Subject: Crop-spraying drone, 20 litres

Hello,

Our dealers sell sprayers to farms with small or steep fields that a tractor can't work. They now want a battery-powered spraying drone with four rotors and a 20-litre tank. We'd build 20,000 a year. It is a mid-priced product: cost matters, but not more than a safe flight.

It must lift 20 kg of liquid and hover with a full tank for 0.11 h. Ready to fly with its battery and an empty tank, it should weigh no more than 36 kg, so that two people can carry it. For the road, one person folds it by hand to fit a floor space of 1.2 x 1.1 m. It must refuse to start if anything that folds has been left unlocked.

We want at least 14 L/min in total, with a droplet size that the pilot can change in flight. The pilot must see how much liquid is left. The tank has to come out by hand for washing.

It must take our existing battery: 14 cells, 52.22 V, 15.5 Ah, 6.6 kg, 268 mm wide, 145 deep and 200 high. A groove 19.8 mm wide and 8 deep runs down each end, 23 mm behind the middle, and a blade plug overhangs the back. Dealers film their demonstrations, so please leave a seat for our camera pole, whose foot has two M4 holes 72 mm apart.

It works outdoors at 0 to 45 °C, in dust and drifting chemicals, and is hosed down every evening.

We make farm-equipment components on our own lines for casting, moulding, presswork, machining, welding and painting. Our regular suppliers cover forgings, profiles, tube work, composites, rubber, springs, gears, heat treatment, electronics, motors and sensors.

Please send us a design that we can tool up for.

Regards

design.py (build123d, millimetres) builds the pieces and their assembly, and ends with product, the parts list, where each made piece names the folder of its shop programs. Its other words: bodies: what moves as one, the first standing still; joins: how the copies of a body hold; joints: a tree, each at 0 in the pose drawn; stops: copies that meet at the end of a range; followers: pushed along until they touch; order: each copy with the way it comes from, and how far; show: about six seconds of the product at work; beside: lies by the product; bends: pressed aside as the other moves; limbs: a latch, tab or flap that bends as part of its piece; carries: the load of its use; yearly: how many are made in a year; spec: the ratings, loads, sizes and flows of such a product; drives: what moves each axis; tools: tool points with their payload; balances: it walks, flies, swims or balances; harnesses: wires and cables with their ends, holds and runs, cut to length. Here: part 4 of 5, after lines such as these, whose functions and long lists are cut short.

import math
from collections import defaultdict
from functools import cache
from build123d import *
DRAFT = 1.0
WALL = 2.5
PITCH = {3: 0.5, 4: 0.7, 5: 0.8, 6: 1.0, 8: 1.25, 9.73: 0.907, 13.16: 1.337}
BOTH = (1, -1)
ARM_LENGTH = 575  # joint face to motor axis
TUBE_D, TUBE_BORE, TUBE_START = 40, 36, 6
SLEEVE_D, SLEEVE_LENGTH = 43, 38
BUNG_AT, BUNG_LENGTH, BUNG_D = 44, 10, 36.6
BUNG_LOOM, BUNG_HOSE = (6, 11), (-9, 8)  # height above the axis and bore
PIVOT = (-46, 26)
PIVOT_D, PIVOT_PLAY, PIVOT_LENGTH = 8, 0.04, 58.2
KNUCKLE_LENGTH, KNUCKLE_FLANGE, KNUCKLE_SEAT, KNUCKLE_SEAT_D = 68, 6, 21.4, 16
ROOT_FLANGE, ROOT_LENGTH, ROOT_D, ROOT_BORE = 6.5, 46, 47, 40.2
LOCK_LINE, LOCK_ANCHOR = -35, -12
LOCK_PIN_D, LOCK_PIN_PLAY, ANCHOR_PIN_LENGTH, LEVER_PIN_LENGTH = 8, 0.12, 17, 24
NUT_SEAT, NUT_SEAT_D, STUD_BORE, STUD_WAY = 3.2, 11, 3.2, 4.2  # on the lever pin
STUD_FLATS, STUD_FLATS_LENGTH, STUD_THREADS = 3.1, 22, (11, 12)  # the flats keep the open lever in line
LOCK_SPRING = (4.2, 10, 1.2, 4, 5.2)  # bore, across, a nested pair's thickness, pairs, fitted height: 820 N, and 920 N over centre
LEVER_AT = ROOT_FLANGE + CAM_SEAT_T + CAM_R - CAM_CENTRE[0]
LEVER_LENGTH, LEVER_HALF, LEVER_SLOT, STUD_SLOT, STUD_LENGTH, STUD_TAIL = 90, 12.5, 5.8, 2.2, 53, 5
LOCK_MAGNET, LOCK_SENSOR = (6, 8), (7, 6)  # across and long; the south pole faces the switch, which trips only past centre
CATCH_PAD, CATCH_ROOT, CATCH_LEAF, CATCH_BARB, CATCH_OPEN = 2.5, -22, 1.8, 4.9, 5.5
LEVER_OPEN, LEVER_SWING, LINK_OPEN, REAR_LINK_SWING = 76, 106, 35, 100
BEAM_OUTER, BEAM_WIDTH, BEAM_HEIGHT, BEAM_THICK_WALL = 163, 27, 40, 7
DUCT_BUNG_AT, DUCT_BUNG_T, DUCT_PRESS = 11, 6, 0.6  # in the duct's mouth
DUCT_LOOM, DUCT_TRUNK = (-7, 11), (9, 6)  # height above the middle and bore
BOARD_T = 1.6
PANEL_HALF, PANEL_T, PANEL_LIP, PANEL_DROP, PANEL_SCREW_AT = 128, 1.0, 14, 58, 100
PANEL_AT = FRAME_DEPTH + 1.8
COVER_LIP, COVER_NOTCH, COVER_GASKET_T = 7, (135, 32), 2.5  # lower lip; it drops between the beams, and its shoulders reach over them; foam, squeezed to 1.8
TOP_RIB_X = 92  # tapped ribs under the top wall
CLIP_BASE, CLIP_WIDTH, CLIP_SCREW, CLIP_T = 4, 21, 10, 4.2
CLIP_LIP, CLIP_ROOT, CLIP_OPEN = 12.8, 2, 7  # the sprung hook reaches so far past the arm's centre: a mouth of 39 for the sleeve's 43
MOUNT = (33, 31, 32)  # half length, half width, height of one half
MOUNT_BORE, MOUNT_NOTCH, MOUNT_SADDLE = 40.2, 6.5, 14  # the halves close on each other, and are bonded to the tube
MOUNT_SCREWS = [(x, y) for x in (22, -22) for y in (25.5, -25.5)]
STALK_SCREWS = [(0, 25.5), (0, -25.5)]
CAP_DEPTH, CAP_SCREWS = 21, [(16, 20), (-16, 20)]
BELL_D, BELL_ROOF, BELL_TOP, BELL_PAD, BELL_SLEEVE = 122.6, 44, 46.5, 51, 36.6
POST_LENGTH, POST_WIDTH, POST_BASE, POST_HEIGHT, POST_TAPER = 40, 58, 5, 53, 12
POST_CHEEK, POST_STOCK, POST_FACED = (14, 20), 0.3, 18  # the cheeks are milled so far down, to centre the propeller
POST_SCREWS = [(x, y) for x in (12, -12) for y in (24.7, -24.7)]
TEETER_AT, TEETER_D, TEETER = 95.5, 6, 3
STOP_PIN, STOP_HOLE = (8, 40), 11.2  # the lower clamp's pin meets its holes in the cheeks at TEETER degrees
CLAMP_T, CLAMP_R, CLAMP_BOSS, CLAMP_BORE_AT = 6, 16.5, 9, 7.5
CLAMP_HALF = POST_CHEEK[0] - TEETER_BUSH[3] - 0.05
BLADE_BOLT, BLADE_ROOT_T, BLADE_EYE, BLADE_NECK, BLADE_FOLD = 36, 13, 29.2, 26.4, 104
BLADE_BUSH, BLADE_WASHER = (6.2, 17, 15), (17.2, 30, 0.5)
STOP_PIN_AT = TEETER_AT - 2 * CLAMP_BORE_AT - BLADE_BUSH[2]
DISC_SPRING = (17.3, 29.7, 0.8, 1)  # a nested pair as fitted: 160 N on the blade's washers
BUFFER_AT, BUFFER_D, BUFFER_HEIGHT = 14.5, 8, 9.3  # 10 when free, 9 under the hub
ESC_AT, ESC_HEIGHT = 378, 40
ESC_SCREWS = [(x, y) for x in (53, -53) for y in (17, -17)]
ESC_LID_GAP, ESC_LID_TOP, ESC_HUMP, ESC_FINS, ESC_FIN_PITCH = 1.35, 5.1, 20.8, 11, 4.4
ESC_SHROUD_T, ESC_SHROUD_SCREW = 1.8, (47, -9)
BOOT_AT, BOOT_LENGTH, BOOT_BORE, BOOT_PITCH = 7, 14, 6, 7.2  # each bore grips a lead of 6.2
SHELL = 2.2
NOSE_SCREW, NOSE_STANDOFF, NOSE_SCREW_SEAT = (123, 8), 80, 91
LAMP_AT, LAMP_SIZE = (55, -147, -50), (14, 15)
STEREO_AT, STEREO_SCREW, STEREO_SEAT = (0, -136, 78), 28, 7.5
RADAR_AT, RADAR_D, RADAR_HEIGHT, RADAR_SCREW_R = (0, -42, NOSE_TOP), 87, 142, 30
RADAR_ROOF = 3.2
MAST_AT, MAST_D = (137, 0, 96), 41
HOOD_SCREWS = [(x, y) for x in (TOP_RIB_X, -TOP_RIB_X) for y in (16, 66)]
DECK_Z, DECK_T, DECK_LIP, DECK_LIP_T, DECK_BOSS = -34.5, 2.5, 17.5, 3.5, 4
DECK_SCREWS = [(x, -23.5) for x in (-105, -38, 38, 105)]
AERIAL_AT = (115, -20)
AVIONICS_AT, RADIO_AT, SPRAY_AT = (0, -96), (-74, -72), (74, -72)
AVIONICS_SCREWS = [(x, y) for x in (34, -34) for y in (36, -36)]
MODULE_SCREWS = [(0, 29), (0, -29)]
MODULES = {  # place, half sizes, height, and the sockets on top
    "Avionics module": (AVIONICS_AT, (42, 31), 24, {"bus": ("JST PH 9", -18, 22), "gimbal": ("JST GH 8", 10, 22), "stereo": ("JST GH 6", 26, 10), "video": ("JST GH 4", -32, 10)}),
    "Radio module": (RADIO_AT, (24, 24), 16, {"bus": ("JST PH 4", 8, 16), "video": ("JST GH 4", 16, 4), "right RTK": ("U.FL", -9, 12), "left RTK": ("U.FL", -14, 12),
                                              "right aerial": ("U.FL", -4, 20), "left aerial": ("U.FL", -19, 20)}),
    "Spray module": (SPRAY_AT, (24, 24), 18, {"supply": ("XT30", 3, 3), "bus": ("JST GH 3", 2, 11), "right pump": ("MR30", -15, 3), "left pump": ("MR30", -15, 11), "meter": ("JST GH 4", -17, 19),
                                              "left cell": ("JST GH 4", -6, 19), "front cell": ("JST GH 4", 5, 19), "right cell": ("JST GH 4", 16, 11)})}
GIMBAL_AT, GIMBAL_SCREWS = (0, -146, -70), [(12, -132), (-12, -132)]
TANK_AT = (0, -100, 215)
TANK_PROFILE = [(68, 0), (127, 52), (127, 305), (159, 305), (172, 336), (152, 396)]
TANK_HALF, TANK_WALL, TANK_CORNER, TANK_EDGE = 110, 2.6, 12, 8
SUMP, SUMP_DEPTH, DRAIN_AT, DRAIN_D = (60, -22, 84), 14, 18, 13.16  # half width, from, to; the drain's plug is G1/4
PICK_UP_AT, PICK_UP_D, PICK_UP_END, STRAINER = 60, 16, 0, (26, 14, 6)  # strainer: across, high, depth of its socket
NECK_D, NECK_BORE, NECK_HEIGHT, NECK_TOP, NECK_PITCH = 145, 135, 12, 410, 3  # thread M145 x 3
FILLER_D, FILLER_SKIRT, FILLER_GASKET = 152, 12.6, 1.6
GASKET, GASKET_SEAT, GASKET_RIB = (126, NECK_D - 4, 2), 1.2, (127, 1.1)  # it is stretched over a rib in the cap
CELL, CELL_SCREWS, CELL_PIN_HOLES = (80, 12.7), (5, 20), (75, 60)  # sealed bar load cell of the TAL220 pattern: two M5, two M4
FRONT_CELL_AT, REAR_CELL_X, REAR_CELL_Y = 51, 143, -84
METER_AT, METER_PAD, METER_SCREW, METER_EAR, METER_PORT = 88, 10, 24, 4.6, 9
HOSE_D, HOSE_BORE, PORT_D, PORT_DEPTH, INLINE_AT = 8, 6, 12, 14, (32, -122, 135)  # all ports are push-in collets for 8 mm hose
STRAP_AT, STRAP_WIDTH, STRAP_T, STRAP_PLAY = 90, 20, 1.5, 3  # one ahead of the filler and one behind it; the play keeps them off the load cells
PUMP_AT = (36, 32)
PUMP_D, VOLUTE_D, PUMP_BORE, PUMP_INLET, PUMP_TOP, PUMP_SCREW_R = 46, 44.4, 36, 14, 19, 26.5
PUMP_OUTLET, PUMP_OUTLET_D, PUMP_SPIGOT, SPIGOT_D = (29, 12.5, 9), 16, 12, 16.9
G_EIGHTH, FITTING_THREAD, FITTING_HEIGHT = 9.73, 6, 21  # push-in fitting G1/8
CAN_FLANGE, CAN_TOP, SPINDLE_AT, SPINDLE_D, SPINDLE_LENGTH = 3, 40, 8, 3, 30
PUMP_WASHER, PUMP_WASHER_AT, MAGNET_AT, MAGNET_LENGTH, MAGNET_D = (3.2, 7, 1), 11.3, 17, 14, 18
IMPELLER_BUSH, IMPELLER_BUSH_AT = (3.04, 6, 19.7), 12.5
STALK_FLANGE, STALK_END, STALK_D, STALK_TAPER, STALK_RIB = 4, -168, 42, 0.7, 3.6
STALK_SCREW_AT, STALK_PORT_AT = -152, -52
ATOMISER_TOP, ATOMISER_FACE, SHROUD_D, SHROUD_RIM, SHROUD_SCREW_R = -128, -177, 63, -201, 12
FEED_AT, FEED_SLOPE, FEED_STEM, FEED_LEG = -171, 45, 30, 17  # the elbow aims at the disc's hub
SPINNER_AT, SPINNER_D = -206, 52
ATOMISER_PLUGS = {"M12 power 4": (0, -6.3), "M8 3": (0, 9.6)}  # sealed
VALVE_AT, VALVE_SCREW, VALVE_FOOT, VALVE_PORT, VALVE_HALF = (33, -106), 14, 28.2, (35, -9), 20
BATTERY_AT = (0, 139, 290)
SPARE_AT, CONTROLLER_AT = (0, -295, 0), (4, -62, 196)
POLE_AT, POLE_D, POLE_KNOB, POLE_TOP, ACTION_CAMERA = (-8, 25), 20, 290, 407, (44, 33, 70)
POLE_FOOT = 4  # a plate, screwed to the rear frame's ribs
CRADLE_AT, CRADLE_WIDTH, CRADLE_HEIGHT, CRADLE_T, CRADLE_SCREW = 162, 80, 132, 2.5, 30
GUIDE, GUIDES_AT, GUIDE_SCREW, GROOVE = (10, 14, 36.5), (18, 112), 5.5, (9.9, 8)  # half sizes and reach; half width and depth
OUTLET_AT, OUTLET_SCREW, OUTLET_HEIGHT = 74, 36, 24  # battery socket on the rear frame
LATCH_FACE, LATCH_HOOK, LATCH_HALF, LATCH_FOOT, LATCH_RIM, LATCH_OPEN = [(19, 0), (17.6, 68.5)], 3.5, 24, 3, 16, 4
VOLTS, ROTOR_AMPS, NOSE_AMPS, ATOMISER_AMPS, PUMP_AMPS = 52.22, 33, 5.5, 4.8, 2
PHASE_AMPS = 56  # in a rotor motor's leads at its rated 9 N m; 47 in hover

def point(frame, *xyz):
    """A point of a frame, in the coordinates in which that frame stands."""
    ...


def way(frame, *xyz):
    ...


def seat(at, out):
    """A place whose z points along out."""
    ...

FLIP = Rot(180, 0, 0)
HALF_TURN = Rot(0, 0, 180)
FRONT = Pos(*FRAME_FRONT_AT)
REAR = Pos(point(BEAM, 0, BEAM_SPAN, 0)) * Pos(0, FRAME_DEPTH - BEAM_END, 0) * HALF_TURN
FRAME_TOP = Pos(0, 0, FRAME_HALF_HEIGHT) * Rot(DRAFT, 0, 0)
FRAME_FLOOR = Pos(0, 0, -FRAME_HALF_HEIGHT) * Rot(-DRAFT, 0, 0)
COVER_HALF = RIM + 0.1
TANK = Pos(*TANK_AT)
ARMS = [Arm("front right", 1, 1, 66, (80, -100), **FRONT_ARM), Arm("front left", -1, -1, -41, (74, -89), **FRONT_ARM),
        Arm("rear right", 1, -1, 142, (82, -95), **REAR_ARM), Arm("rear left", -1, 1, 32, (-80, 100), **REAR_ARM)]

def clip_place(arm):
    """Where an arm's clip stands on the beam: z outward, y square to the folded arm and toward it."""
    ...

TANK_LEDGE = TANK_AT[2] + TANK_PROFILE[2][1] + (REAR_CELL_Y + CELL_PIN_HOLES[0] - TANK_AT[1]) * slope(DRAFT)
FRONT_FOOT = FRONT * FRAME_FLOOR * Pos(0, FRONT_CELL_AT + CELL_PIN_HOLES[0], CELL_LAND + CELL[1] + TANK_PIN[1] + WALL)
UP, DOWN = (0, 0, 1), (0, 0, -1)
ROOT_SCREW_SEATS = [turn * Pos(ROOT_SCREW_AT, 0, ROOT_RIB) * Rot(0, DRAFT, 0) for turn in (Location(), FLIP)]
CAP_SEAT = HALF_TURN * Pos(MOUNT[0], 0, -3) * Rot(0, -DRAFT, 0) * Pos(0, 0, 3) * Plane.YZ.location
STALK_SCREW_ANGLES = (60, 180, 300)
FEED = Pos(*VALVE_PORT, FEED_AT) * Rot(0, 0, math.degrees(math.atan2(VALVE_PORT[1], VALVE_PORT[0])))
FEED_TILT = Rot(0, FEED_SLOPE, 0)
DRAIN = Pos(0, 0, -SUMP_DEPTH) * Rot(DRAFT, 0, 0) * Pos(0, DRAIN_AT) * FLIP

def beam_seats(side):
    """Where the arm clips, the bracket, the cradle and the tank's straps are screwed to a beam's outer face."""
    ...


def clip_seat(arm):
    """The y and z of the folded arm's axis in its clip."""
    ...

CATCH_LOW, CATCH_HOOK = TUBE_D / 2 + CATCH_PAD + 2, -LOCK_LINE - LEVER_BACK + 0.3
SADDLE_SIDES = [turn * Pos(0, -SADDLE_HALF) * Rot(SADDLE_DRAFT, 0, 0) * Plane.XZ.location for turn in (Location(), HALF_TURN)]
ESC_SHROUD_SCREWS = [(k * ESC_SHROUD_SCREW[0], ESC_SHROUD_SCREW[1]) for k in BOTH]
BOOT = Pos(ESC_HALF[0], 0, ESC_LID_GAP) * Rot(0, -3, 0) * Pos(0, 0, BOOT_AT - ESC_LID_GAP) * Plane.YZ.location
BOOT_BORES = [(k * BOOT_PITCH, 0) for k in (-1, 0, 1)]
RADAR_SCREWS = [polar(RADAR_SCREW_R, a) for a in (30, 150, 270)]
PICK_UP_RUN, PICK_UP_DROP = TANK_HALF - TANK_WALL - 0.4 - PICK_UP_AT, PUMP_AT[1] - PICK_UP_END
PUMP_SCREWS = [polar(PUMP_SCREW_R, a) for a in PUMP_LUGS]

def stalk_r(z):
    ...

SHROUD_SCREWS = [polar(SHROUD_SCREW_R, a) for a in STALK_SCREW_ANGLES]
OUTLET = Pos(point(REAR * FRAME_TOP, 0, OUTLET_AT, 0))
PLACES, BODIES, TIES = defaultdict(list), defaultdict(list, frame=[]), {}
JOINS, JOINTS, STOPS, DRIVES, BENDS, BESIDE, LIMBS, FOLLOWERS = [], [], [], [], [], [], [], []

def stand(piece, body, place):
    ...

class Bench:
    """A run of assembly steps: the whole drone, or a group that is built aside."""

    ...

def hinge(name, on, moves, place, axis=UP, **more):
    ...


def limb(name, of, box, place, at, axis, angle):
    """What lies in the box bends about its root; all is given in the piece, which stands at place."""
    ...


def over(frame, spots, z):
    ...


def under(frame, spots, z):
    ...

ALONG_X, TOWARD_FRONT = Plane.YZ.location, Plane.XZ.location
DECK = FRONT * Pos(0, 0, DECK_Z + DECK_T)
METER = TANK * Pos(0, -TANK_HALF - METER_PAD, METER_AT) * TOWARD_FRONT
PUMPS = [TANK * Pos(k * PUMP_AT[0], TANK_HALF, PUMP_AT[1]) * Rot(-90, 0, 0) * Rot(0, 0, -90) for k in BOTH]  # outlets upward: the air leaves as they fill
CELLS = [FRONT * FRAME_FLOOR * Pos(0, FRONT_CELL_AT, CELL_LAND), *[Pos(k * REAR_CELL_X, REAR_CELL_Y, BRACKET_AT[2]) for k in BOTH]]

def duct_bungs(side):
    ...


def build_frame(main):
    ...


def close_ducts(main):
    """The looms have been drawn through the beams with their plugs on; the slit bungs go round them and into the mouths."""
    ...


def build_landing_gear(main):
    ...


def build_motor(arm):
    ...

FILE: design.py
def build_propeller(main, arm):
    spinning, hub, at = f"{arm.name} rotor", f"{arm.name} hub", arm.rotor
    post = main.put("Hub post", at * Pos(0, 0, BELL_PAD), body=spinning)
    main.fasten("Cap screw M4x12, thread lock", over(at, POST_SCREWS, BELL_PAD + POST_BASE), spinning)
    buffers = [main.put("Teeter buffer", at * Pos(k * BUFFER_AT, 0, BELL_PAD + POST_BASE), body=spinning, glue=post) for k in BOTH]
    top = TEETER_AT - CLAMP_BORE_AT
    low = top - BLADE_BUSH[2]
    bolts = [(k * BLADE_BOLT, 0) for k in BOTH]
    propeller = Bench(f"{arm.name} propeller", hub)
    lower = propeller.put("Blade clamp", at * Pos(0, 0, low) * FLIP)
    for n, fold in sorted(enumerate(arm.folds), key=lambda blade: arm.hand * blade[1]):  # the lower blade first
        name, bolt = f"{arm.name} blade {n + 1}", at * Rot(0, 0, 180 * n) * Pos(BLADE_BOLT, 0, low)
        propeller.put("Blade bush", bolt)
        propeller.put("Blade washer", bolt)
        leaf = propeller.put("Blade CCW" if arm.hand > 0 else "Blade CW", bolt * Pos(0, 0, BLADE_WASHER[2] + BLADE_ROOT_T / 2) * Rot(0, 0, fold), body=name)
        washer = propeller.put("Blade washer", bolt * Pos(0, 0, BLADE_WASHER[2] + BLADE_ROOT_T))
        propeller.put("Disc spring", bolt * Pos(0, 0, BLADE_BUSH[2] - DISC_SPRING[3]))
        hinge(name, hub, name, bolt, range=[-BLADE_FOLD - fold, BLADE_FOLD - fold], holds_by=[washer, leaf], after={f"{arm.name} blade {2 - n}": -arm.folds[1 - n]})
    bushed = Bench(f"{arm.name} upper clamp", hub)
    upper = bushed.put("Blade clamp", at * Pos(0, 0, top))
    for k in BOTH:
        bushed.put("Teeter bush", at * seat((0, k * CLAMP_HALF, TEETER_AT), (0, k, 0)), travel=15, press=upper)
    propeller.take(bushed, way(at, *UP), 60)
    propeller.fasten("Button screw M6x35", over(at, bolts, top + CLAMP_T), travel=45)
    propeller.fasten("Lock nut M6", under(at, bolts, low - CLAMP_T))
    main.take(propeller, way(at, *UP), 60)
    pin = at * Pos(0, 0, TEETER_AT) * TOWARD_FRONT * (Location() if way(at, 0, 1, 0).Y > 0 else FLIP)
    main.put("Teeter bolt", pin * Pos(0, 0, POST_CHEEK[1]), travel=55, body=spinning)
    main.fasten("Lock nut M5", under(pin, [(0, 0)], -POST_CHEEK[1]), spinning, 12)
    stop = main.put("Teeter stop pin", Pos(way(at, 0, 0, STOP_PIN_AT - TEETER_AT)) * pin * (Location() if arm.front else FLIP) * Pos(0, 0, STOP_PIN[1] / 2), travel=45, body=hub, press=lower)
    hinge(f"{arm.name} teeter", spinning, hub, pin, range=[-TEETER, TEETER], holds_by=[buffers[0], lower])
    STOPS.extend(dict(joint=f"{arm.name} teeter", at=k * TEETER, between=[stop, post]) for k in BOTH)
    BENDS.extend([buffer, lower] for buffer in buffers)

def build_atomiser(bench, arm):
    spinning, at = f"{arm.name} atomiser disc", arm.tip
    bench.put("Atomiser stalk", at, DOWN)
    bench.fasten("Cap screw M4x12, thread lock", under(at, STALK_SCREWS, -MOUNT[2] - STALK_FLANGE), travel=150)
    bench.put("Spray valve", at, (1, 0, 0))
    bench.fasten("Tapping screw 2.9x13", over(at * ALONG_X, [(0, VALVE_AT[1] + k * VALVE_SCREW) for k in BOTH], VALVE_FOOT))
    motor = bench.unit([("Atomiser motor", None), ("Atomiser rotor", spinning)], at, DOWN)
    bench.fasten("Button screw M3x8, thread lock", [at * Rot(0, 0, a) * Pos(stalk_r(STALK_SCREW_AT), 0, STALK_SCREW_AT) * ALONG_X for a in STALK_SCREW_ANGLES])
    shroud = bench.put("Atomiser shroud", at, DOWN)
    bench.fasten("Button screw M3x8, thread lock", under(at, SHROUD_SCREWS, ATOMISER_FACE - 2))
    bench.put("Feed elbow", at * FEED, way(FEED_TILT, *UP), 20, glue=shroud)
    bench.put("Atomiser disc", at * Pos(0, 0, SPINNER_AT), DOWN, body=spinning)
    bench.fasten("Button screw M3x8, thread lock", under(at, [(0, 0)], SPINNER_AT), spinning)
    hinge(spinning, bench.body, spinning, at * Pos(0, 0, ATOMISER_FACE), DOWN)
    DRIVES.append(dict(joint=spinning, by=motor, rated=0.14, peak=0.3, speed=84000))  # 8 L/min leaving the rim at 14000 rpm take 0.13 N m


def stowed_blades(arm):
    """The joint values that lay a propeller's blades together, clear of the body when the arm is folded."""
    turn = math.copysign(90, arm.folds[0])
    hub = 180 + (6 if arm.front else 18) * arm.fold_side - turn - (arm.motor.inverse() * arm.rotor).orientation.Z
    return {f"{arm.name} rotor": round((hub + 180) % 360 - 180), f"{arm.name} blade 1": turn - arm.folds[0], f"{arm.name} blade 2": -turn - arm.folds[1]}


def ready_to_fold(arm):
    """What must have moved before an arm folds; the front arms go first."""
    moves = {f"{arm.name} lock catch": CATCH_OPEN, f"{arm.name} lock lever": LEVER_OPEN, f"{arm.name} lock link": LINK_OPEN, **stowed_blades(arm)}
    neighbour = ARMS[ARMS.index(arm) - 2]
    return moves | (stowed_blades(neighbour) if arm.front else {**ready_to_fold(neighbour), f"{neighbour.name} fold": neighbour.fold})


def build_arm(main, arm):
    body, n = f"{arm.name} arm", ARMS.index(arm) + 1
    bench = Bench(body, body)
    tube = bench.put(f"Arm tube, {arm.name}", arm.tube)
    sleeve = bench.put("Arm sleeve", arm.tube * Pos(arm.sleeve - SLEEVE_LENGTH / 2, 0) * ALONG_X, DOWN, 190, glue=tube)
    root = bench.put("Arm root", arm.hinge, (-1, 0, 0), glue=tube)
    bench.fasten("Button screw M4x8, thread lock", [arm.hinge * place for place in ROOT_SCREW_SEATS])
    cam_seat = bench.put("Cam seat", arm.hinge * Pos(ROOT_FLANGE, LOCK_LINE) * ALONG_X, travel=10, glue=root)
    bench.put("Lock sensor", arm.catch, travel=15, glue=tube)
    saddle = bench.put("ESC saddle", arm.esc, glue=tube)
    bench.put("Cable bung", arm.tube * Pos(BUNG_AT, 0) * ALONG_X, DOWN, press=tube)
    bench.put("Motor mount half", arm.tip, glue=tube)
    lower = arm.tip * Rot(0, 180, 0)
    bench.put("Motor mount half", lower, glue=tube)
    bench.take(build_motor(arm), way(arm.tip, *UP), 60)
    bench.fasten("Cap screw M5x65, thread lock", over(lower, MOUNT_SCREWS, MOUNT[2] - MOUNT_NOTCH), travel=80)
    if not arm.front:
        build_atomiser(bench, arm)
    bench.put("End cap", lower * CAP_SEAT)
    bench.fasten("Cap screw M3x8, thread lock", over(lower * CAP_SEAT, CAP_SCREWS, WALL))
    bench.put("ESC board", arm.esc * Pos(0, 0, BOARD_T) * FLIP, DOWN)
    bench.put("ESC gasket", arm.esc, glue=saddle)
    boot = bench.put("Phase boot", arm.esc * BOOT, travel=10, glue=saddle)  # the motor's leads are drawn through it and soldered while the lid is off
    lid = Bench(f"{arm.name} controller lid", body)
    sink = lid.put("ESC lid", arm.esc, glue=boot)
    lid.put("Thermal pad", arm.esc, DOWN, glue=sink)
    bench.take(lid, way(arm.esc, *UP), 40)
    bench.fasten("Tapping screw 2.9x16", over(arm.esc, ESC_SCREWS, ESC_LID_TOP))
    bench.put("ESC shroud", arm.esc, DOWN, 70)
    for side in SADDLE_SIDES:
        bench.fasten("Tapping screw 2.9x6.5", over(arm.esc * side, ESC_SHROUD_SCREWS, ESC_SHROUD_T))

    main.take(bench, way(arm.tube, 1, 0, 0), 80)
    main.put("Hinge sleeve", arm.pivot * Pos(0, 0, PIVOT_LENGTH / 2), travel=70)
    main.fasten("Washer M5", under(arm.pivot, [(0, 0)], -PIVOT_LENGTH / 2))
    main.fasten("Button screw M5x10, thread lock", under(arm.pivot, [(0, 0)], -PIVOT_LENGTH / 2 - 1))
    link, lever = f"{arm.name} lock link", f"{arm.name} lock lever"
    anchor, cam = arm.hinge * Pos(LOCK_ANCHOR, LOCK_LINE), arm.hinge * Pos(LEVER_AT, LOCK_LINE)
    main.put("Anchor pin", anchor, travel=40, body=link)
    main.put("Lock stud, thread lock", anchor * Pos(STUD_LENGTH - STUD_TAIL, 0) * ALONG_X, travel=15, body=link)
    handle = Bench(lever, lever)
    grip = handle.put("Lock lever", cam)
    handle.put("Lock magnet", arm.catch * Pos(0, 0, TUBE_D / 2 + CATCH_PAD + 0.3), DOWN, 15, glue=grip)
    handle.put("Lever pin", cam, travel=35, body=link)
    # Springs and nut go on with the lever open; the nut is set so that the shut cam squeezes the springs to their fitted height
    handle.put("Lock spring", cam * Pos(NUT_SEAT, 0) * ALONG_X, (1, 0, 0), 20, link)
    handle.put("Lock nut M4", cam * Pos(NUT_SEAT + LOCK_SPRING[-1], 0) * ALONG_X, (1, 0, 0), 20, link)
    main.take(handle, way(cam, 1, 0, 0), 20)
    safety, catch = f"{arm.name} lock catch", main.put("Lock catch", arm.catch, (0, 1, 0), 30, body, glue=tube)
    main.steps[-1]["turn"] = dict(at=arm.catch.position, axis=way(arm.catch, -1, 0, 0), angle=70)  # round the tube, in under the lever
    limb(safety, catch, [[CATCH_ROOT + 0.5, CATCH_BARB - 0.5, CATCH_LOW - 0.5], [10, 15, CATCH_HOOK + 10]], arm.catch, (CATCH_ROOT + 0.5, 11.2, 30), UP, CATCH_OPEN)
    hinge(lever, link, lever, cam, DOWN, range=[0, LEVER_SWING], after={safety: CATCH_OPEN}, holds_by=[grip, cam_seat])
    hinge(link, "frame", link, anchor, DOWN, range=[0, LINK_OPEN if arm.front else REAR_LINK_SWING], after={safety: CATCH_OPEN, lever: LEVER_OPEN}, holds_by=[grip, cam_seat])
    clip, (rise, reach) = f"{'Upper' if arm.front else 'Lower'} arm clip-{2 - n % 2}", clip_seat(arm)
    floor = reach - SLEEVE_D / 2 - CLIP_T / 2
    limb(f"{arm.name} clip", clip, [[-CLIP_WIDTH, rise + CLIP_ROOT + 1, floor - CLIP_T], [CLIP_WIDTH, rise + 40, reach + 30]], clip_place(arm), (0, rise + CLIP_ROOT + 1, floor), (-1, 0, 0), CLIP_OPEN)
    FOLLOWERS.append(dict(joint=f"{arm.name} clip", between=[f"{arm.name} clip", sleeve], toward=-1))
    hinge(f"{arm.name} fold", "frame", body, arm.hinge * Pos(*PIVOT), range=[0, arm.fold], after=ready_to_fold(arm), holds_by=[sleeve, clip] if arm.front else [grip, cam_seat])
    STOPS.extend([dict(joint=f"{arm.name} fold", at=0, between=[root, f"Knuckle-{n}"]), dict(joint=lever, at=0, between=[grip, catch])])


def build_nose(main):
    main.put("Nose deck", FRONT * Pos(0, 0, DECK_Z), (0, -1, 0))
    main.fasten("Cap screw M4x10, thread lock", over(FRONT * TOWARD_FRONT, DECK_SCREWS, DECK_LIP_T))
    gimbal = main.unit([("Gimbal base", None), ("Gimbal camera", "camera")], FRONT * Pos(*GIMBAL_AT), DOWN)
    main.fasten("Cap screw M3x8, thread lock", over(DECK, GIMBAL_SCREWS, 0))
    hinge("camera tilt", "frame", "camera", FRONT * Pos(*GIMBAL_AT), (1, 0, 0), range=[-20, 90])
    DRIVES.append(dict(joint="camera tilt", by=gimbal, rated=0.03, peak=0.06, speed=90))
    for k in BOTH:
        main.put("Link aerial", DECK * Pos(k * AERIAL_AT[0], AERIAL_AT[1], -DECK_T), DOWN, 20)
        main.fasten("Thin nut M6", [DECK * Pos(k * AERIAL_AT[0], AERIAL_AT[1])])
    for piece, at, spots in (("Avionics module", AVIONICS_AT, AVIONICS_SCREWS), ("Radio module", RADIO_AT, MODULE_SCREWS), ("Spray module", SPRAY_AT, MODULE_SCREWS)):
        main.put(piece, DECK * Pos(*at))
        main.fasten("Cap screw M3x8, thread lock", over(DECK * Pos(*at), spots, 3))
    posts = [(k * NOSE_SCREW[0], NOSE_SCREW[1]) for k in BOTH]
    main.fasten("Standoff", over(FRONT * TOWARD_FRONT, posts, 0))
    hood = Bench("hood")
    hood.put("Nose hood", FRONT)
    hood.unit([("Front radar", None), ("Radome", None)], FRONT * Pos(*RADAR_AT))
    hood.fasten("Cap screw M3x8, nylon patch", under(FRONT * Pos(*RADAR_AT), RADAR_SCREWS, -RADAR_ROOF))
    for k in BOTH:
        mast = FRONT * Pos(k * MAST_AT[0], *MAST_AT[1:])
        hood.put("RTK antenna", mast)
        hood.fasten("Thin nut M8", under(mast, [(0, 0)], -SHELL))
    main.take(hood, UP, 90)
    main.fasten("Cap screw M4x10, nylon patch", over(FRONT * FRAME_TOP, HOOD_SCREWS, 3), travel=75)
    cover = Bench("cover")
    shell = cover.put("Nose cover", FRONT)
    for k in BOTH:
        cover.put("Lamp", FRONT * Pos(k * LAMP_AT[0], *LAMP_AT[1:]) * TOWARD_FRONT, DOWN, 160, glue=shell)
    cover.put("Stereo camera", FRONT * Pos(*STEREO_AT) * TOWARD_FRONT)
    cover.fasten("Tapping screw 2.9x16", over(FRONT * Pos(*STEREO_AT) * TOWARD_FRONT, [(k * STEREO_SCREW, 0) for k in BOTH], STEREO_SEAT))
    main.take(cover, (0, -1, 0), 200)
    main.fasten("Button screw M4x20, nylon patch", over(FRONT * TOWARD_FRONT, posts, NOSE_SCREW_SEAT), travel=35)
    main.put("Frame panel", FRONT * FRAME_TOP, travel=70)
    main.fasten("Button screw M4x8, thread lock", over(FRONT * FRAME_TOP, [(k * TOP_RIB_X, PANEL_SCREW_AT) for k in BOTH], PANEL_T))


def close_rear_frame(main):
    bench = Bench("rear cover")
    cover = bench.put("Rear cover", REAR)
    bench.put("Cover gasket", REAR * Pos(0, PANEL_AT) * TOWARD_FRONT, travel=30, glue=cover)
    main.take(bench, UP, 100)
    main.steps[-1] = {"put": ["@rear cover"], "path": [way(REAR, 0, COVER_LIP, 0), Vector(UP) * 100]}
    main.fasten("Button screw M4x8, thread lock", over(REAR, [(k * TOP_RIB_X, PANEL_SCREW_AT) for k in BOTH], COVER_HALF + PANEL_T))


def tank_side(at, out, y):
    """A place on the tank's drafted side, y behind the point at of its profile."""
    return TANK * Plane((at[0], 0, at[1]), x_dir=(0, 1, 0), z_dir=(out[0], 0, out[1])).location * Rot(0, DRAFT, 0) * Pos(y, 0)


def build_tank(main):
    bench = Bench("tank")
    tank = bench.put("Tank", TANK)
    bench.put("Filler neck", TANK * Pos(0, 0, NECK_TOP), weld=tank)
    seats = [FRONT_FOOT, *[Pos(k * REAR_CELL_X, REAR_CELL_Y + CELL_PIN_HOLES[0], TANK_LEDGE) * Rot(DRAFT, 0, 0) * Rot(0, 0, 90) for k in BOTH]]
    feet = [bench.put("Tank foot", place * FLIP, travel=20, weld=tank) for place in seats]
    bench.put("Drain boss", TANK * DRAIN, weld=tank)
    bench.fasten("Drain plug", [TANK * DRAIN * Pos(0, 0, 7)])
    bench.put("Meter pad", METER * Pos(0, 0, -METER_PAD), weld=tank)
    for name, at in zip(("right pump", "left pump"), PUMPS):
        housing = bench.put("Pump housing", at, weld=tank)
        JOINS.extend([insert, housing, "press"] for insert in bench.fasten("Pump insert", over(at, PUMP_SCREWS, PUMP_TOP), travel=10))
        bench.fasten("Hose fitting", [at * Pos(*PUMP_OUTLET) * ALONG_X], travel=10)
        elbow, suction = Plane((at.position.X, TANK_AT[1] + PICK_UP_AT, at.position.Z), x_dir=(0, 1, 0), z_dir=(1, 0, 0)).location, Bench(f"{name} pick-up")
        pick_up = suction.put("Pick-up", elbow, snap=housing)
        suction.put("Strainer", Pos(point(elbow, 0, -PICK_UP_DROP, 0)), DOWN, 10, press=pick_up)
        bench.take(suction, UP, 0)
        bench.steps[-1] = {"put": ["@" + suction.name], "path": [[0, -12, 0], [0, 0, 60], [-at.position.X, -60, 0], [0, 0, 380]]}  # through the filler
        cartridge = Bench(f"{name} cartridge")
        spindle = cartridge.put("Pump spindle", at * Pos(0, 0, SPINDLE_AT))
        cartridge.put("Pump can", at, overmould=spindle)
        cartridge.put("Pump seal", at * Pos(0, 0, PUMP_TOP - 0.8), DOWN)
        wheel = Bench(f"{name} impeller", name)
        impeller = wheel.put("Impeller", at, DOWN, overmould=wheel.put("Impeller magnet", at))
        wheel.put("Impeller bush", at * Pos(0, 0, IMPELLER_BUSH_AT), overmould=impeller)
        cartridge.take(wheel, way(at, *DOWN), 40)
        cartridge.put("Pump washer", at * Pos(0, 0, PUMP_WASHER_AT), DOWN, 15)
        bench.take(cartridge, way(at, *UP), 40)
        motor = bench.unit([("Pump motor", None), ("Pump rotor", name)], at)
        bench.fasten("Cap screw M3x12, nylon patch", over(at, PUMP_SCREWS, PUMP_TOP + CAN_FLANGE + 3))
        hinge(name, "frame", name, at * Pos(0, 0, PUMP_TOP), DOWN)
        DRIVES.append(dict(joint=name, by=motor, rated=0.08, peak=0.15, speed=72000))  # 8 L/min against 1.7 bar
    for k, side in zip(BOTH, ("right", "left")):
        (x0, z0), (x1, z1) = TANK_PROFILE[:2]
        bench.tie(f"{side} pump hose", tank_side((k * (x0 + 2 * x1) / 3, (z0 + 2 * z1) / 3), (k * (z1 - z0), x0 - x1), 30), HOSE_D, "Weld-on tie mount", weld=tank)
    bench.tie("pump leads under", tank_side((0, -SUMP_DEPTH), (0, -1), 70), 6, "Weld-on tie mount", weld=tank)
    bench.tie("pump leads front", TANK * Pos(-INLINE_AT[0], -TANK_HALF, 50) * TOWARD_FRONT * Rot(0, 0, 90), 6, "Weld-on tie mount", weld=tank)
    bench.put("Flow meter", METER)
    bench.fasten("Tapping screw 2.9x13", over(METER, [(k * METER_SCREW, 0) for k in BOTH], METER_EAR))
    main.take(bench, UP, 0)
    main.steps[-1] = {"put": ["@tank"], "path": [[0, 0, 40], [0, 45, 0], [0, 0, 420]]}
    JOINS.extend([foot, f"Tank pin, thread lock-{n}", "rests"] for n, foot in enumerate(feet, 1))
    neck = TANK * Pos(0, 0, NECK_TOP + FILLER_GASKET)
    lid = Bench("filler cap", "filler cap")
    cap = lid.put("Filler cap", neck)
    lid.put("Filler gasket", neck * Pos(0, 0, -GASKET[2]), DOWN, press=cap)
    lid.put("Vent valve", neck, DOWN, snap=cap)
    main.take(lid, UP, 30)
    JOINTS.append(dict(name="filler cap", type="screw", on="frame", moves="filler cap", at=neck.position, axis=UP, pitch=NECK_PITCH, range=[0, 900], comes_out=True))
    for k, piece in zip(BOTH, ("Rear tank strap", "Front tank strap")):
        strap = main.put(piece, TANK * Pos(0, k * STRAP_AT))
        main.steps[-1] = {"put": [strap], "path": [[0, k * 32, 0], [0, 0, 250]]}  # past the tank's end, then over its shoulders
    main.fasten("Button screw M4x8, thread lock", [seat(at + Vector(k * STRAP_T, 0, 0), (k, 0, 0)) for k in BOTH for at in beam_seats(k)["strap"]])


def battery(main, body, place, come):
    parts = [stand("Battery", body, place), *[stand(piece, body, place * turn) for piece in ("Battery shoulder", "Battery foot") for turn in (Location(), HALF_TURN)]]
    main.step(parts, come, 340)
    return parts


def build_battery(main):
    cradle = main.put("Battery cradle", Pos(0, CRADLE_AT, BATTERY_AT[2]), DOWN, 90)
    main.fasten("Button screw M4x8, thread lock", [seat(at + Vector(k * CRADLE_T, 0, 0), (k, 0, 0)) for k in BOTH for at in beam_seats(k)["cradle"]])
    for k in BOTH:
        for z in GUIDES_AT:
            place, spots = Plane((k * BEAM_OUTER, CRADLE_AT, BATTERY_AT[2] + z), x_dir=(0, 1, 0), z_dir=(-k, 0, 0)).location, [(0, j * GUIDE_SCREW) for j in BOTH]
            main.put("Battery guide", place, travel=30)
            main.fasten("Button screw M4x12", under(place, spots, -CRADLE_T))
            main.fasten("Lock nut M4", over(place, spots, WALL), travel=45)
    pack = battery(main, "battery", Pos(*BATTERY_AT), UP)[0]
    JOINTS.append(dict(name="battery", type="slide", on="frame", moves="battery", at=BATTERY_AT, axis=UP, range=[0, 150], comes_out=True,
                       after={"battery latch": LATCH_OPEN}, holds_by="hand"))  # a hand lifts it, the latch holds it home
    STOPS.append(dict(joint="battery", at=0, between=[pack, cradle]))
    main.put("Action camera", Pos(point(REAR * FRAME_TOP, *POLE_AT, 0)) * HALF_TURN)
    main.fasten("Cap screw M4x10, thread lock", over(REAR * FRAME_TOP, [(k * OUTLET_SCREW, POLE_AT[1]) for k in BOTH], POLE_FOOT))
    spare = battery(main, "frame", Pos(*SPARE_AT), (0, -1, 0))
    remote = main.unit([("Hand controller", None), ("Controller screen", None)], Pos(*SPARE_AT) * Pos(*CONTROLLER_AT), (0, -1, 0), 120)
    JOINS.append([remote[0], spare[0], "rests"])
    BESIDE.extend(spare + remote)


DRONE = Bench()
build_frame(DRONE)
build_landing_gear(DRONE)
for corner in ARMS:
    build_arm(DRONE, corner)
close_ducts(DRONE)
build_nose(DRONE)
build_tank(DRONE)
close_rear_frame(DRONE)
for corner in ARMS:
    build_propeller(DRONE, corner)
build_battery(DRONE)


# ---------------------------------------------------------------- wiring and hoses
# Rails: 52 V, 140 A from the battery (its own switch, fuse and protection) through the socket to the power board;
#   52 V, fused 8 A, on to the distribution board and, fused 6.3 A, to the spray module; 52 V, fused 6.3 A, to each atomiser;
#   12 V, 5 A from the distribution board, a fuse each, for avionics, radio, radars and lamps; each speed controller makes its own 12 V and 3.3 V.
# Rotor motors: one speed controller each, by the arm's loom (33 A in hover, 88 A peak) and the phase leads (56 A rated, 105 A peak).
# Atomisers: drivers of their own, by the rear looms; each switches its valve. Pumps, flow meter, load cells: spray module.
# Arm locks: a Hall switch under each shut lever tells its speed controller, and this the avionics by CAN; an open lock bars the start.
# Camera tilt and stereo camera: avionics. Motor stop: the hand controller cuts the throttle, the battery's switch all power.
HARNESSES = []
COLOURS = {"VBAT": "red", "+12V": "red", "+5V": "red", "GND": "black", "CANH": "yellow", "CANL": "green"}
BUS = ["+12V", "CANH", "CANL", "GND"]
CUT = {  # free lengths along each harness, in the order of its runs
    "battery leads": [86], "battery data": [60], "rear radar lead": [55], "trunk": [74, 70, 116, 489, 166, 43, 50], "front load cell lead": [65, 185],
    "right load cell lead": [130, 265], "left load cell lead": [130, 415], "avionics lead": [80], "radio lead": [70],
    "front right loom": [83, 75, 235, 320, 81, 489, 131, 195], "front left loom": [83, 75, 235, 320, 81, 489, 131, 195],
    "rear right loom": [83, 75, 235, 345, 195, 120, 115, 460], "rear left loom": [83, 75, 235, 335, 185, 110, 105, 456],
    **{f"{arm.name} phase leads": [27, 89] * 3 for arm in ARMS}, **{f"{arm.name} lock sensor lead": [283] for arm in ARMS},
    "spray supply": [60], "spray bus": [75], "video link": [65], "gimbal lead": [120], "front radar lead": [90], "stereo lead": [155],
    "right lamp lead": [265], "right RTK coax": [345], "right aerial coax": [235], "left lamp lead": [265], "left RTK coax": [185],
    "left aerial coax": [60], "tank loom": [43, 39, 39, 210, 78, 80], "pump leads": [48, 255, 125, 125], "flow meter lead": [55],
    "right pump hose": [240, 275], "right spray hose": [310, 142, 133, 325, 660], "right feed hose": [28], "right valve lead": [116],
    "left pump hose": [265, 275], "left spray hose": [310, 142, 133, 325, 660], "left feed hose": [28], "left valve lead": [116],
}


def on_board(board, ref, **more):
    return dict(board=board, ref=ref, **more)


def end(copy, by, frame, at, out, **more):
    return dict(on=copy, by=by, at=point(frame, *at), out=way(frame, *out), **more)


def socket(module, name, **more):
    at, _, height, sockets = MODULES[module]
    by, x, y = sockets[name]
    return end(f"{module}-1", by, DECK * Pos(*at), (x, y, height), UP, row=(1, 0, 0), **more)


def spot(frame, at, along, **more):
    return dict(at=point(frame, *at), along=way(frame, *along), **more)


def duct_holds(side, bore):
    bungs = [f"Duct bung-{n - side}" for n in (2, 3)]
    return {name: spot(place, (0, bore[0], DUCT_BUNG_T / 2), UP, by=bung, after=bung) for name, place, bung in zip(("fore", "aft"), duct_bungs(side), bungs)}


def via(frame, *points):
    return [point(frame, *p) for p in points]


def leads(nets, a, b, gauge, amps, colour=None):
    """Wires from pin to like pin; the supply's wires carry amps."""
    signal = lambda net: net.startswith(("CAN", "PULSE", "LIGHT", "DATA"))
    return [[net, f"{a}.{pin}", f"{b}.{pin}", f"AWG{gauge} silicone {colour or COLOURS.get(net, 'white' if signal(net) else 'red')}", 0.02 if signal(net) else amps]
            for pin, net in enumerate(nets, 1)]


def harness(name, after, ends, runs, holds=None, cover=None, bare=(), **contents):
    """Adds a harness; its cut lengths go between the ends and holds of each run, and the runs to the ends in bare have no cover."""
    lengths, laid = iter(CUT.get(name, [])), []
    for run in runs:
        stations = [item for stop in run[:-1] for item in ([stop, next(lengths, 0)] if isinstance(stop, str) else [stop])] + run[-1:]
        laid.append({"via": stations, "cover": cover} if cover and not {run[0], run[-1]} & set(bare) else stations)
    HARNESSES.append(dict(name=name, after=after, ends=ends, holds=holds or {}, runs=laid, **contents))


def cable(name, after, a, b, route, holds=None, **kind):
    harness(name, after, dict(a=a, b=b), [["a", *route, "b"]], holds, cables=[{"from": "a", "to": "b", **kind}])


def jumper(name, after, a, b, route, nets, gauge, amps, holds=None, cover="twisted"):
    harness(name, after, dict(a=a, b=b), [["a", *route, "b"]], holds, cover, wires=leads(nets, "a", "b", gauge, amps))


POWER, HUB = "Power board-1", "Distribution board-1"


def atomiser_plug(arm, by, **more):
    return end(f"Atomiser motor-{ARMS.index(arm) - 1}", by, arm.tip, (*ATOMISER_PLUGS[by], ATOMISER_TOP), UP, row=way(arm.tip, 1, 0, 0), **more)


def wire_arm(arm):
    n, k = ARMS.index(arm) + 1, arm.side
    esc, hung, letters = f"ESC board-{n}", f"Hinge sleeve-{n}", "".join(word[0] for word in arm.name.upper().split())
    ends = dict(feed=on_board(esc, "J1"), signal=on_board(esc, "J2"))
    holds = dict(fork=spot(arm.tube, (ESC_AT - 105, 0, 2), (1, 0, 0)), bung=spot(arm.tube, (BUNG_AT + BUNG_LENGTH / 2, 0, BUNG_LOOM[0]), (1, 0, 0), by=f"Cable bung-{n}", after=f"Cable bung-{n}"),
                 tie=dict(TIES[arm.name], after=hung))
    runs = [["feed", "fork"], ["signal", "fork"], ["fork", "bung"]]
    through = via(arm.tube, (0, 0, 5), (-KNUCKLE_LENGTH, 0, 5))
    wires = [["VBAT", "supply.2", "feed.1", "AWG10 silicone red", ROTOR_AMPS], ["GND", "supply.1", "feed.2", "AWG10 silicone black", ROTOR_AMPS],
             *leads([f"PULSE_{letters}>PULSE", *BUS[1:]], "bus", "signal", 26, 0.02)]
    if arm.front:
        ends |= dict(supply=on_board(POWER, "J2" if k > 0 else "J3", after=hung), bus=on_board(HUB, "J4" if k > 0 else "J5", after=hung, keyed="labelled"))
        holds |= duct_holds(k, DUCT_LOOM)
        runs += [["bung", *through, *via(FRONT, (k * 120, 46, 8), (k * 84, 56, 12), (k * 57, 70, -4), (k * 70, 80, -26)), "tie"],
                 ["tie", *via(FRONT, (k * 120, 72, -24), (k * 143, 74, -11)), "fore", "aft", *via(REAR, (-k * 145, 80, -8), (-k * 120, 32, -12)), "supply"],
                 ["tie", *via(FRONT, (k * 116, 62, -16), (k * 106, 12, 6), (k * 106, -12, 6), (k * 80, -34, 12)), "bus"]]
    else:  # the rear looms cross over in their frame, which gives them their slack
        depth = point(REAR.inverse(), *holds["tie"]["at"]).Y
        ends |= dict(supply=on_board(POWER, "J5" if k > 0 else "J4", after=hung), bus=on_board(POWER, "J9" if k > 0 else "J8", after=hung, keyed="labelled"),
                     fused=on_board(POWER, "J13" if k > 0 else "J12", after=hung, keyed="labelled"), atomiser=atomiser_plug(arm, "M12 power 4", fitted_in_place=True))
        runs += [["bung", *through, *via(REAR, (-k * 110, depth - 26, 8 + 8 * k), (-k * 70, depth - 14 + 4 * k, 10 * k + 2)), "tie"],
                 ["tie", *via(REAR, (k * 80, depth, 8 * k - 10), (k * 112, 45, 11 + 9 * k)), "supply"], ["tie", *via(REAR, (k * 48, 50, 10)), "bus"], ["tie", *via(REAR, (k * 38, 50, 10)), "fused"],
                 ["fork", *via(arm.tube, (ESC_AT - 50, 9, -6), (ARM_LENGTH, 9, -4)), *via(arm.tip, (42, 5, -16), (40, 5, -40), (21, 0, STALK_PORT_AT), (3, -6, -64)), "atomiser"]]
        wires += leads([f"ATOMISER_{letters}", *BUS[1:]], "fused", "atomiser", 20, ATOMISER_AMPS)
    harness(f"{arm.name} loom", f"ESC saddle-{n}", ends, runs, holds, "braid", ("feed", "signal", "bus", "fused"), wires=wires)
    pads = {phase: on_board(esc, f"J{3 + i}", out=way(arm.esc, 1, 0, 0.3)) for i, phase in enumerate("UVW")}
    boot, motor = f"Phase boot-{n}", end(f"Stator winding-{n}", "lead", arm.motor, (-48, 0, 4), (-1, 0, 0), row=way(arm.motor, 0, 1, 0), pitch=6.4)
    holds = {f"boot {phase}": spot(arm.esc * BOOT, (*at, BOOT_LENGTH / 2), UP, by=boot) for phase, at in zip(pads, BOOT_BORES)}
    harness(f"{arm.name} phase leads", boot, dict(pads, motor=motor), [[phase, f"boot {phase}", "motor"] for phase in pads], holds,
            wires=[[phase, f"{phase}.1", f"motor.{i + 1}", "AWG8 silicone black", PHASE_AMPS] for i, phase in enumerate(pads)])
    jumper(f"{arm.name} lock sensor lead", f"ESC saddle-{n}", end(f"Lock sensor-{n}", "lead", arm.catch, (LOCK_SENSOR[0] / 2, 0, 15.4), (1, 0, 0)), on_board(esc, "J6"),
           via(arm.tube, (ESC_AT - 90, -arm.fold_side * 13, 6), (ESC_AT - 56, 7, 15), (ESC_AT - 48, 9, 23)), ["SENSOR", "LOCKED", "GND"], 28, 0.01)


def wire_frame():
    # The battery's leads are soldered to the board on the bench; their 6.5 mm bullets plug into the socket from inside the frame
    bullets = {str(pin): point(OUTLET, *at, -5) for pin, at in enumerate([(x, y) for x in (4.4, -4.4) for y in (4.4, -4.4)], 1)}
    harness("battery leads", POWER, dict(socket=end("Battery socket-1", "bullet", OUTLET, (0, 0, -5), DOWN, pins=bullets, amps=120, mm2=16, after="Battery socket-1"), pads=on_board(POWER, "J1")), [["socket", "pads"]],
            wires=[[net, f"socket.{pin}", f"pads.{pin}", f"AWG6 silicone {COLOURS[net]}", 2 * ROTOR_AMPS] for pin, net in enumerate(["VBAT", "VBAT", "GND", "GND"], 1)])
    jumper("battery data", "Battery socket-1", end("Battery socket-1", "lead", OUTLET, (0, 10, -5), DOWN), on_board(POWER, "J11"), via(REAR, (0, 48, 18)), BUS[1:], 26, 0.02)
    jumper("rear radar lead", "Rear radar-1", end("Rear radar-1", "lead", REAR * FRAME_FLOOR, (0, 24, 0), UP), on_board(POWER, "J10"), via(REAR, (8, 32, -31)), BUS, 24, 0.9)
    harness("trunk", HUB, dict(feed=on_board(POWER, "J6"), rear=on_board(POWER, "J7"), inlet=on_board(HUB, "J1"), front=on_board(HUB, "J3")),
            [["feed", "tail"], ["rear", "tail"],
             ["tail", *via(REAR, (130, 48, -4)), "aft", "fore", *via(FRONT, (-125, 55, 22), (-101, 14, 10), (-101, -10, 10)), "fork"],
             ["fork", "inlet"], ["fork", "front"]], dict(duct_holds(-1, DUCT_TRUNK), tail=TIES["trunk"], fork=spot(FRONT, (-90, -36, 9), (1, -1, 0))),
            "braid", ("feed", "rear", "inlet", "front"),
            wires=[*leads(["GND", "NOSE>VBAT"], "feed", "inlet", 18, NOSE_AMPS), *leads(["+12V>+12V_J3", *BUS[1:], "PULSE_RR", "PULSE_RL"], "rear", "front", 24, 0.9)])
    bridge = [["+5V", "1", "1", "red", 0.01], ["DATA+", "2", "2", "green", 0.01], ["DATA-", "3", "3", "white", 0.01], ["GND", "4", "4", "black", 0.01]]
    routes = {"front": ["tie", *via(FRONT, (92, 28, -8), (100, 10, 6), (100, -14, 6), (84, -38, 24))],
              "right": ["tie", *via(FRONT, (143, 105, 26), (120, 50, 24), (102, 12, 12), (102, -12, 12), (92, -38, 30))],
              "left": ["tie", *via(FRONT, (-143, 105, 26), (-120, 50, 28), (-105, 12, 13), (-105, -12, 13), (-70, -48, 42), (30, -52, 40))]}
    for n, (name, route) in enumerate(routes.items()):
        cable(f"{name} load cell lead", "Standoff-1", end(f"Load cell-{n + 1}", "lead", CELLS[n], (0, 0, CELL[1] / 2), (0, -1, 0)), socket("Spray module", f"{name} cell", keyed="labelled"),
              route, dict(tie=TIES[f"{name} cell"]), kind="4x0.08 screened cable", d=2.8, cores=bridge)


def wire_nose():
    decked, hooded = "Standoff-1", "@hood"
    picture = ["+12V", "GND", "DATA0+", "DATA0-", "DATA1+", "DATA1-"]
    jumper("avionics lead", decked, on_board(HUB, "J6"), socket("Avionics module", "bus"), [], ["+12V_J6", *BUS[1:], "PULSE_FR", "PULSE_FL", "PULSE_RR", "PULSE_RL", "LIGHT"], 24, 1.8)
    jumper("radio lead", decked, on_board(HUB, "J7"), socket("Radio module", "bus"), [], ["+12V_J7", *BUS[1:]], 24, 0.5)
    jumper("spray supply", decked, on_board(HUB, "J2"), socket("Spray module", "supply"), [], ["GND", "SPRAY"], 18, 2 * PUMP_AMPS)
    jumper("spray bus", decked, on_board(HUB, "J8"), socket("Spray module", "bus"), [], BUS[1:], 26, 0.02)
    jumper("video link", decked, socket("Avionics module", "video"), socket("Radio module", "video"), via(FRONT, (-46, -76, 14)), picture[2:], 28, 0.02)
    jumper("gimbal lead", decked, end("Gimbal base-1", "lead", FRONT * Pos(*GIMBAL_AT), (0, 62, 22), (0, 1, 0)), socket("Avionics module", "gimbal"),
           via(FRONT, (0, -52, -40), (0, -52, -8), (6, -62, 10)), [*picture, "CANH", "CANL"], 28, 0.35)
    jumper("front radar lead", hooded, end("Front radar-1", "lead", FRONT, RADAR_AT, DOWN), on_board(HUB, "J9"), [], ["+12V_J9", *BUS[1:]], 24, 1)
    jumper("stereo lead", hooded, end("Stereo camera-1", "lead", FRONT, STEREO_AT, (0, 1, 0)), socket("Avionics module", "stereo"), via(FRONT, (0, -100, 76), (14, -66, 55)), picture, 28, 0.2)
    for k, side, outlet in zip(BOTH, ("right", "left"), ("J10", "J11")):
        jumper(f"{side} lamp lead", hooded, end(f"Lamp-{(3 - k) // 2}", "lead", FRONT, (k * LAMP_AT[0], LAMP_AT[1] + 18, LAMP_AT[2]), (0, 1, 0)), on_board(HUB, outlet, keyed="labelled"),
               via(FRONT, (k * 58, -60, -50), (k * 36, -24, -52), (k * 7, -44, -42), (k * 7, -44, -20), (k * 32, -40, 22)), [f"+12V_{outlet}", "LAMP"], 24, 0.25)
        coax = dict(kind="coax", d=1.4)
        cable(f"{side} RTK coax", hooded, end(f"RTK antenna-{(3 - k) // 2}", "lead", FRONT, (k * MAST_AT[0], MAST_AT[1], MAST_AT[2] - 9), DOWN), socket("Radio module", f"{side} RTK", exit=(0, 1, 0), keyed="labelled"),
              via(FRONT, (k * 128, -6, 58), (k * 96, -22, 52), (-78, -28, 44), (-86, -28, -4)), **coax)
        cable(f"{side} aerial coax", decked, end(f"Link aerial-{(3 - k) // 2}", "lead", DECK, (k * AERIAL_AT[0], AERIAL_AT[1], 8 - DECK_T), UP), socket("Radio module", f"{side} aerial", exit=(0, 1, 0), keyed="labelled"),
              via(FRONT, (k * 104, -22, -8), *([(60, -22, -20), (-60, -22, -20)] if k > 0 else [])), **coax)

def wire_spraying():
    phases = [f"{side}_{phase}" for side in ("RIGHT", "LEFT") for phase in "UVW"]
    # The pumps' plug is the 60 V kind of M12
    inline = lambda k, pins, out, other: dict(by=f"M{12 if pins > 4 else 8} {pins}", at=point(TANK, k * INLINE_AT[0], *INLINE_AT[1:]), out=out, mates=other, after="@tank")
    harness("tank loom", "Standoff-1", dict(right=socket("Spray module", "right pump", keyed="labelled"), left=socket("Spray module", "left pump", keyed="labelled"), flow=socket("Spray module", "meter"),
                                            pumps=inline(-1, 6, UP, "pump leads.plug"), meter=inline(1, 4, UP, "flow meter lead.a")),
            [["right", "fork"], ["left", "fork"], ["flow", "fork"], ["fork", *via(FRONT, (2, -39, -24), (0, -36, -44), (0, 20, -54)), "tie"], ["tie", "pumps"], ["tie", "meter"]],
            dict(fork=spot(FRONT, (30, -50, 12), (-1, 0.4, -0.5)), tie=TIES["tank loom"]), "sleeve",
            wires=[*[[net, f"{net[:-2].lower()}.{n % 3 + 1}", f"pumps.{n + 1}", "AWG22 silicone black", PUMP_AMPS] for n, net in enumerate(phases)], *leads(BUS, "flow", "meter", 26, 0.1)])
    harness("pump leads", "Flow meter-1", dict(plug=inline(-1, 6, DOWN, "tank loom.pumps"), **{side: end(f"Pump motor-{n + 1}", "lead", TANK, (k * PUMP_AT[0], TANK_HALF + 56, PUMP_AT[1] - 21), DOWN)
                                                                                             for n, (k, side) in enumerate(zip(BOTH, ("right", "left")))}),
            [["plug", "front", *via(TANK, (-32, -112, -4), (-30, -80, -10), (-26, 15, -20)), "under"], ["under", "right"], ["under", "left"]], dict(front=TIES["pump leads front"], under=TIES["pump leads under"]), "sleeve",
            wires=[[net, f"plug.{n + 1}", f"{net[:-2].lower()}.{n % 3 + 1}", "AWG22 silicone black", PUMP_AMPS] for n, net in enumerate(phases)])
    jumper("flow meter lead", "Flow meter-1", inline(1, 4, DOWN, "tank loom.meter"), end("Flow meter-1", "lead", METER, (18, -20, 14), (1, 0, 0)), via(METER, (36, -6, 12)), BUS, 26, 0.1, cover="sleeve")
    hose = dict(kind=f"white PU hose {HOSE_D}x{HOSE_BORE}", d=HOSE_D, colour="white")
    for n, (k, side, arm) in enumerate(zip(BOTH, ("right", "left"), ARMS[2:])):
        valve = lambda up: end(f"Spray valve-{n + 1}", "fitting", arm.tip, (*VALVE_PORT, VALVE_AT[1] + up * VALVE_HALF), (0, 0, up))
        meter = lambda y: end("Flow meter-1", "fitting", METER, (k * METER_PORT, y, 13), (0, y / abs(y), 0))
        cable(f"{side} pump hose", "Flow meter-1", end(f"Hose fitting-{n + 1}", "fitting", PUMPS[n] * Pos(FITTING_HEIGHT, 0), PUMP_OUTLET, (1, 0, 0)), meter(-34),
              [*via(TANK, (k * 76, 122, 116), (k * 112, 124, 70), (k * 112, 100, 28)), "tie", *via(TANK, (k * 112, -90, 26), (k * 80, -130, 20), (k * 44, -133, 19))], dict(tie=TIES[f"{side} pump hose"]), **hose)
        cable(f"{side} spray hose", "@tank", meter(50), valve(1),
              [*via(TANK, (k * 44, -132, 169), (k * 112, -128, 169), (k * 146, -92, 172)), "front", "middle", "rear", *via(REAR, (-k * 136, 92, -25), (-k * 104, 66, -18), (-k * 116, 42, -10)),
               *via(arm.tube, (-KNUCKLE_LENGTH, 0, -8), (0, 0, -8)), "bung", *via(arm.tube, (ESC_AT - 50, -4, -12), (ARM_LENGTH, -5, 10)), *via(arm.tip, (38, -5, 0), (45, -4, -28))],
              dict({name: TIES[f"{side} hose {name}"] for name in ("front", "middle", "rear")},
                   bung=spot(arm.tube, (BUNG_AT + BUNG_LENGTH / 2, 0, BUNG_HOSE[0]), (1, 0, 0), by=f"Cable bung-{n + 3}")), **hose)
        cable(f"{side} feed hose", f"Feed elbow-{n + 1}", valve(-1), end(f"Feed elbow-{n + 1}", "fitting", arm.tip * FEED, (0, 0, FEED_LEG), UP), [], **hose)
        jumper(f"{side} valve lead", f"Spray valve-{n + 1}", end(f"Spray valve-{n + 1}", "lead", arm.tip, (VALVE_AT[0], 18, VALVE_AT[1] + 8.5), UP),
               atomiser_plug(arm, "M8 3"), via(arm.tip, (34, 8, -62), (21, 2, STALK_PORT_AT - 3), (3, 9, -72)), ["+12V", "VALVE"], 24, 0.35, cover="sleeve")


wire_frame()
for corner in ARMS:
    wire_arm(corner)
wire_nose()
wire_spraying()


# ---------------------------------------------------------------- pieces
def made(material, finish, *names, **more):
    return {name: dict(folder=name.split(",")[0].lower().replace(" ", "_").replace("-", "_"), material=material, finish=finish, **more) for name in names}


def bought(name, material, finish, grams, **more):
    return dict(bought=name, material=material, finish=finish, grams=grams, **more)


def thread(d, start, end, male=False, pitch=None):
    return {"male": male, "d": d, "pitch": pitch or PITCH[d], "from": start, "to": end}


BLACK, DARK, GREY, STEEL = "#1c1d1f paint", "#222325 plastic", "#7f868b plastic", "stainless steel"
MOTOR = "frameless brushless outrunner motor set, stator 100 x 28, 36N42P, 59 KV, 52 V 4600 W, sensorless"
PUMP_MOTOR = "sealed brushless pump motor 52 V 100 W 12000 rpm, sensorless, with its magnet coupling: outer bell and encapsulated inner ring"
ATOMISER_MOTOR = "sealed brushless atomiser motor 52 V 250 W with its own CAN driver and valve output, M12 and M8 sockets"
RADAR = "phased-array obstacle radar 360 degrees, 12 V 12 W"
GIMBAL = "FPV camera gimbal with tilt motor, encoder and downward stereo pair, 12 V 4 W"
PACK = "lithium battery pack 14S 52.22 V 15.5 Ah with switch, fuse, protection and thermistor"
REMOTE = "radio hand controller with 7 inch screen and motor stop"
COMPOSITE = "mild steel strip with sintered bronze and PTFE lining"
BALL_BEARING = "sealed ball bearing 6002-2RS C3, 15 x 32 x 9"
PIECES = {
    **made("aluminium A380", BLACK, "Front frame", "Rear frame", "Knuckle", "Arm root", "Lock lever", "Leg socket A", "Leg socket B", "Motor mount half", "Motor base", "Nose deck"),
    **made("aluminium A380", "#c4c5c8 paint", "Motor bell"),
    **made("aluminium A380", "#6f757c paint", "ESC lid"),
    **made("aluminium 6063-T6", "black anodised", "Right beam", "Left beam", "Leg hoop", "Front cross bar", "Rear cross bar"),
    **made("aluminium 6061-T6", "black anodised", "Hub post", "Blade clamp"),
    **made("aluminium 5052-H32", "black anodised", "Frame panel", "Rear cover", "Cell bracket", "Battery cradle"),
    **made("stainless steel 420", STEEL, "Motor shaft", "Hinge sleeve", "Lever pin"),
    **made("stainless steel 420", STEEL, "Anchor pin", threads=[thread(4, (LOCK_PIN_D / 2, 0, 0), (-LOCK_PIN_D / 2, 0, 0))]),
    **made("stainless steel 304", STEEL, "Lock stud, thread lock", threads=[thread(4, (0, 0, -STUD_LENGTH), (0, 0, STUD_THREADS[0] - STUD_LENGTH), True), thread(4, (0, 0, 0), (0, 0, -STUD_THREADS[1]), True)]),
    **made("PA6", DARK, "Cam seat"),
    **made("PA6-GF30", "#2c2e2f plastic", "Blade CCW", "Blade CW"),
    **made("PA6-GF30", DARK, "Upper arm clip", "Lower arm clip", "Tee half A", "Tee half B", "End cap", "ESC saddle", "ESC shroud", "Lock catch", "Battery latch", "Battery guide"),
    **made("PA6-GF30", DARK, "Atomiser stalk", "Atomiser shroud", "Atomiser disc"),
    **made("PA6-GF30", "#aeb4b8 plastic", "Cooling disc"),
    **made("PP-GF30", DARK, "Pump can", "Impeller"),
    **made("ASA", GREY, "Nose cover", "Nose hood"),
    **made("HDPE", "#ecebe4 plastic", "Tank"),
    **made("HDPE", "#ecebe4 plastic", "Filler neck", threads=[thread(NECK_D, (0, 0, 0), (0, 0, -NECK_HEIGHT), True, NECK_PITCH)]),
    **made("HDPE", DARK, "Pump housing", "Pick-up", "Meter pad", "Tank foot"),
    **made("PP", "#8d9599 plastic", "Filler cap", threads=[thread(NECK_D, (0, 0, -GASKET_SEAT), (0, 0, -FILLER_SKIRT), False, NECK_PITCH)]),
    **made("rubber EPDM", "black rubber", "Arm sleeve", "Cable bung", "Duct bung", "Phase boot", "Filler gasket"),
    **made("foam", "black rubber", "ESC gasket", "Cover gasket"),
    **made("FR4", "green", "ESC board", "Power board", "Distribution board"),
    **{f"Arm tube, {arm.name}": bought(f"carbon fibre tube 40 x 36 x 600, slotted and drilled, {arm.name}", "carbon fibre", "#2b2c2e plastic", 220) for arm in ARMS},  # its supplier cuts it to the drawing
    "Lock sensor": bought("potted Hall switch 6.9 x 6 with leads, 3.3 V 3 mA, open drain, south pole: on at 27.5 mT, off at 25", "PBT", DARK, 1),
    "Lock spring": bought("disc spring stack, four nested pairs 10 x 4.2 x 0.6, free height 5.8, fitted 5.2", "stainless spring steel", STEEL, 2.4),
    "Stator core": bought(MOTOR, "electrical steel", "dark grey paint", 640),
    "Stator winding": bought(MOTOR, "copper", "copper", 300),
    "Magnet ring": bought(MOTOR, "steel and NdFeB", "nickel", 400),
    "Thermal pad": bought("thermal gap pad 32 x 38 x 1.25", "silicone", "light blue rubber", 3.3),
    "Battery": bought(PACK, "lithium cells in an aluminium case", "#77787f paint", 6240),
    "Battery shoulder": bought(PACK, "plastic", DARK, 120),
    "Battery foot": bought(PACK, "plastic", DARK, 60),
    "Action camera": bought("action camera with its own cell, on a pole with a screw-down foot", "plastic", DARK, 260),
    "Battery socket": bought("battery blade socket 60 V 300 A with spring contacts, and four 6.5 mm bullet sockets below", "PBT and copper", DARK, 110),
    "Hand controller": bought(REMOTE, "plastic", "#7d848b plastic", 1120),
    "Controller screen": bought(REMOTE, "glass", "#2f3634 plastic", 30),
    "Front radar": bought(RADAR, "aluminium", "#4a4f56 paint", 180, threads=[thread(3, (*at, 0), (*at, 8)) for at in RADAR_SCREWS]),
    "Radome": bought(RADAR, "plastic", "#8b9297 plastic", 220),
    "Rear radar": bought("phased-array rear and terrain radar, 12 V 10 W", "plastic", "#4a4f56 plastic", 350),
    "Stereo camera": bought("stereo vision camera, baseline 124, 12 V 2 W", "aluminium", "#33373b paint", 70),
    "Lamp": bought("sealed LED lamp 12 V 3 W with leads", "polycarbonate", "#a5adb8 plastic", 12),
    "RTK antenna": bought("helical RTK GNSS antenna with M8 stud and coax lead", "plastic", GREY, 30, threads=[thread(8, (0, 0, 0), (0, 0, -9), True)]),
    "Link aerial": bought("2.4 and 5.8 GHz aerial with M6 stud and coax lead", "plastic", DARK, 9, threads=[thread(6, (0, 0, 0), (0, 0, 8), True)]),
    "Avionics module": bought("flight controller with IMU, barometer and vision processor, 12 V 15 W", "aluminium", "grey anodised", 230),
    "Radio module": bought("radio link and dual RTK receiver module, 12 V 6 W", "aluminium", "grey anodised", 65),
    "Spray module": bought("spray controller: two brushless drivers, flow and load cell inputs, 60 V 10 A", "aluminium", "grey anodised", 85),
    "Gimbal base": bought(GIMBAL, "plastic", DARK, 70, threads=[thread(3, (x, y - GIMBAL_AT[1], DECK_Z - GIMBAL_AT[2]), (x, y - GIMBAL_AT[1], DECK_Z - GIMBAL_AT[2] - 8)) for x, y in GIMBAL_SCREWS]),
    "Gimbal camera": bought(GIMBAL, "plastic", DARK, 30),
    "Load cell": bought("bar load cell 50 kg, safe to 75 kg, sealed IP67, with leads", "aluminium", "aluminium", 30,
                        threads=[thread(d, (0, y, 0), (0, y, CELL[1])) for d, holes in ((5, CELL_SCREWS), (4, CELL_PIN_HOLES)) for y in holes]),
    "Flow meter": bought("two-channel electromagnetic flow meter with empty-tank sensing, 12 V 1 W, 8 mm push-in ports", "PP", DARK, 130),
    "Pump motor": bought(PUMP_MOTOR, "aluminium", "black anodised", 120),
    "Pump rotor": bought(PUMP_MOTOR, "steel and NdFeB", "nickel", 70),
    "Impeller magnet": bought(PUMP_MOTOR, "NdFeB", "dark grey plastic", 20),
    "Pump washer": bought("ceramic thrust washer 3.2 x 7 x 1", "alumina", "white plastic", 0.1),
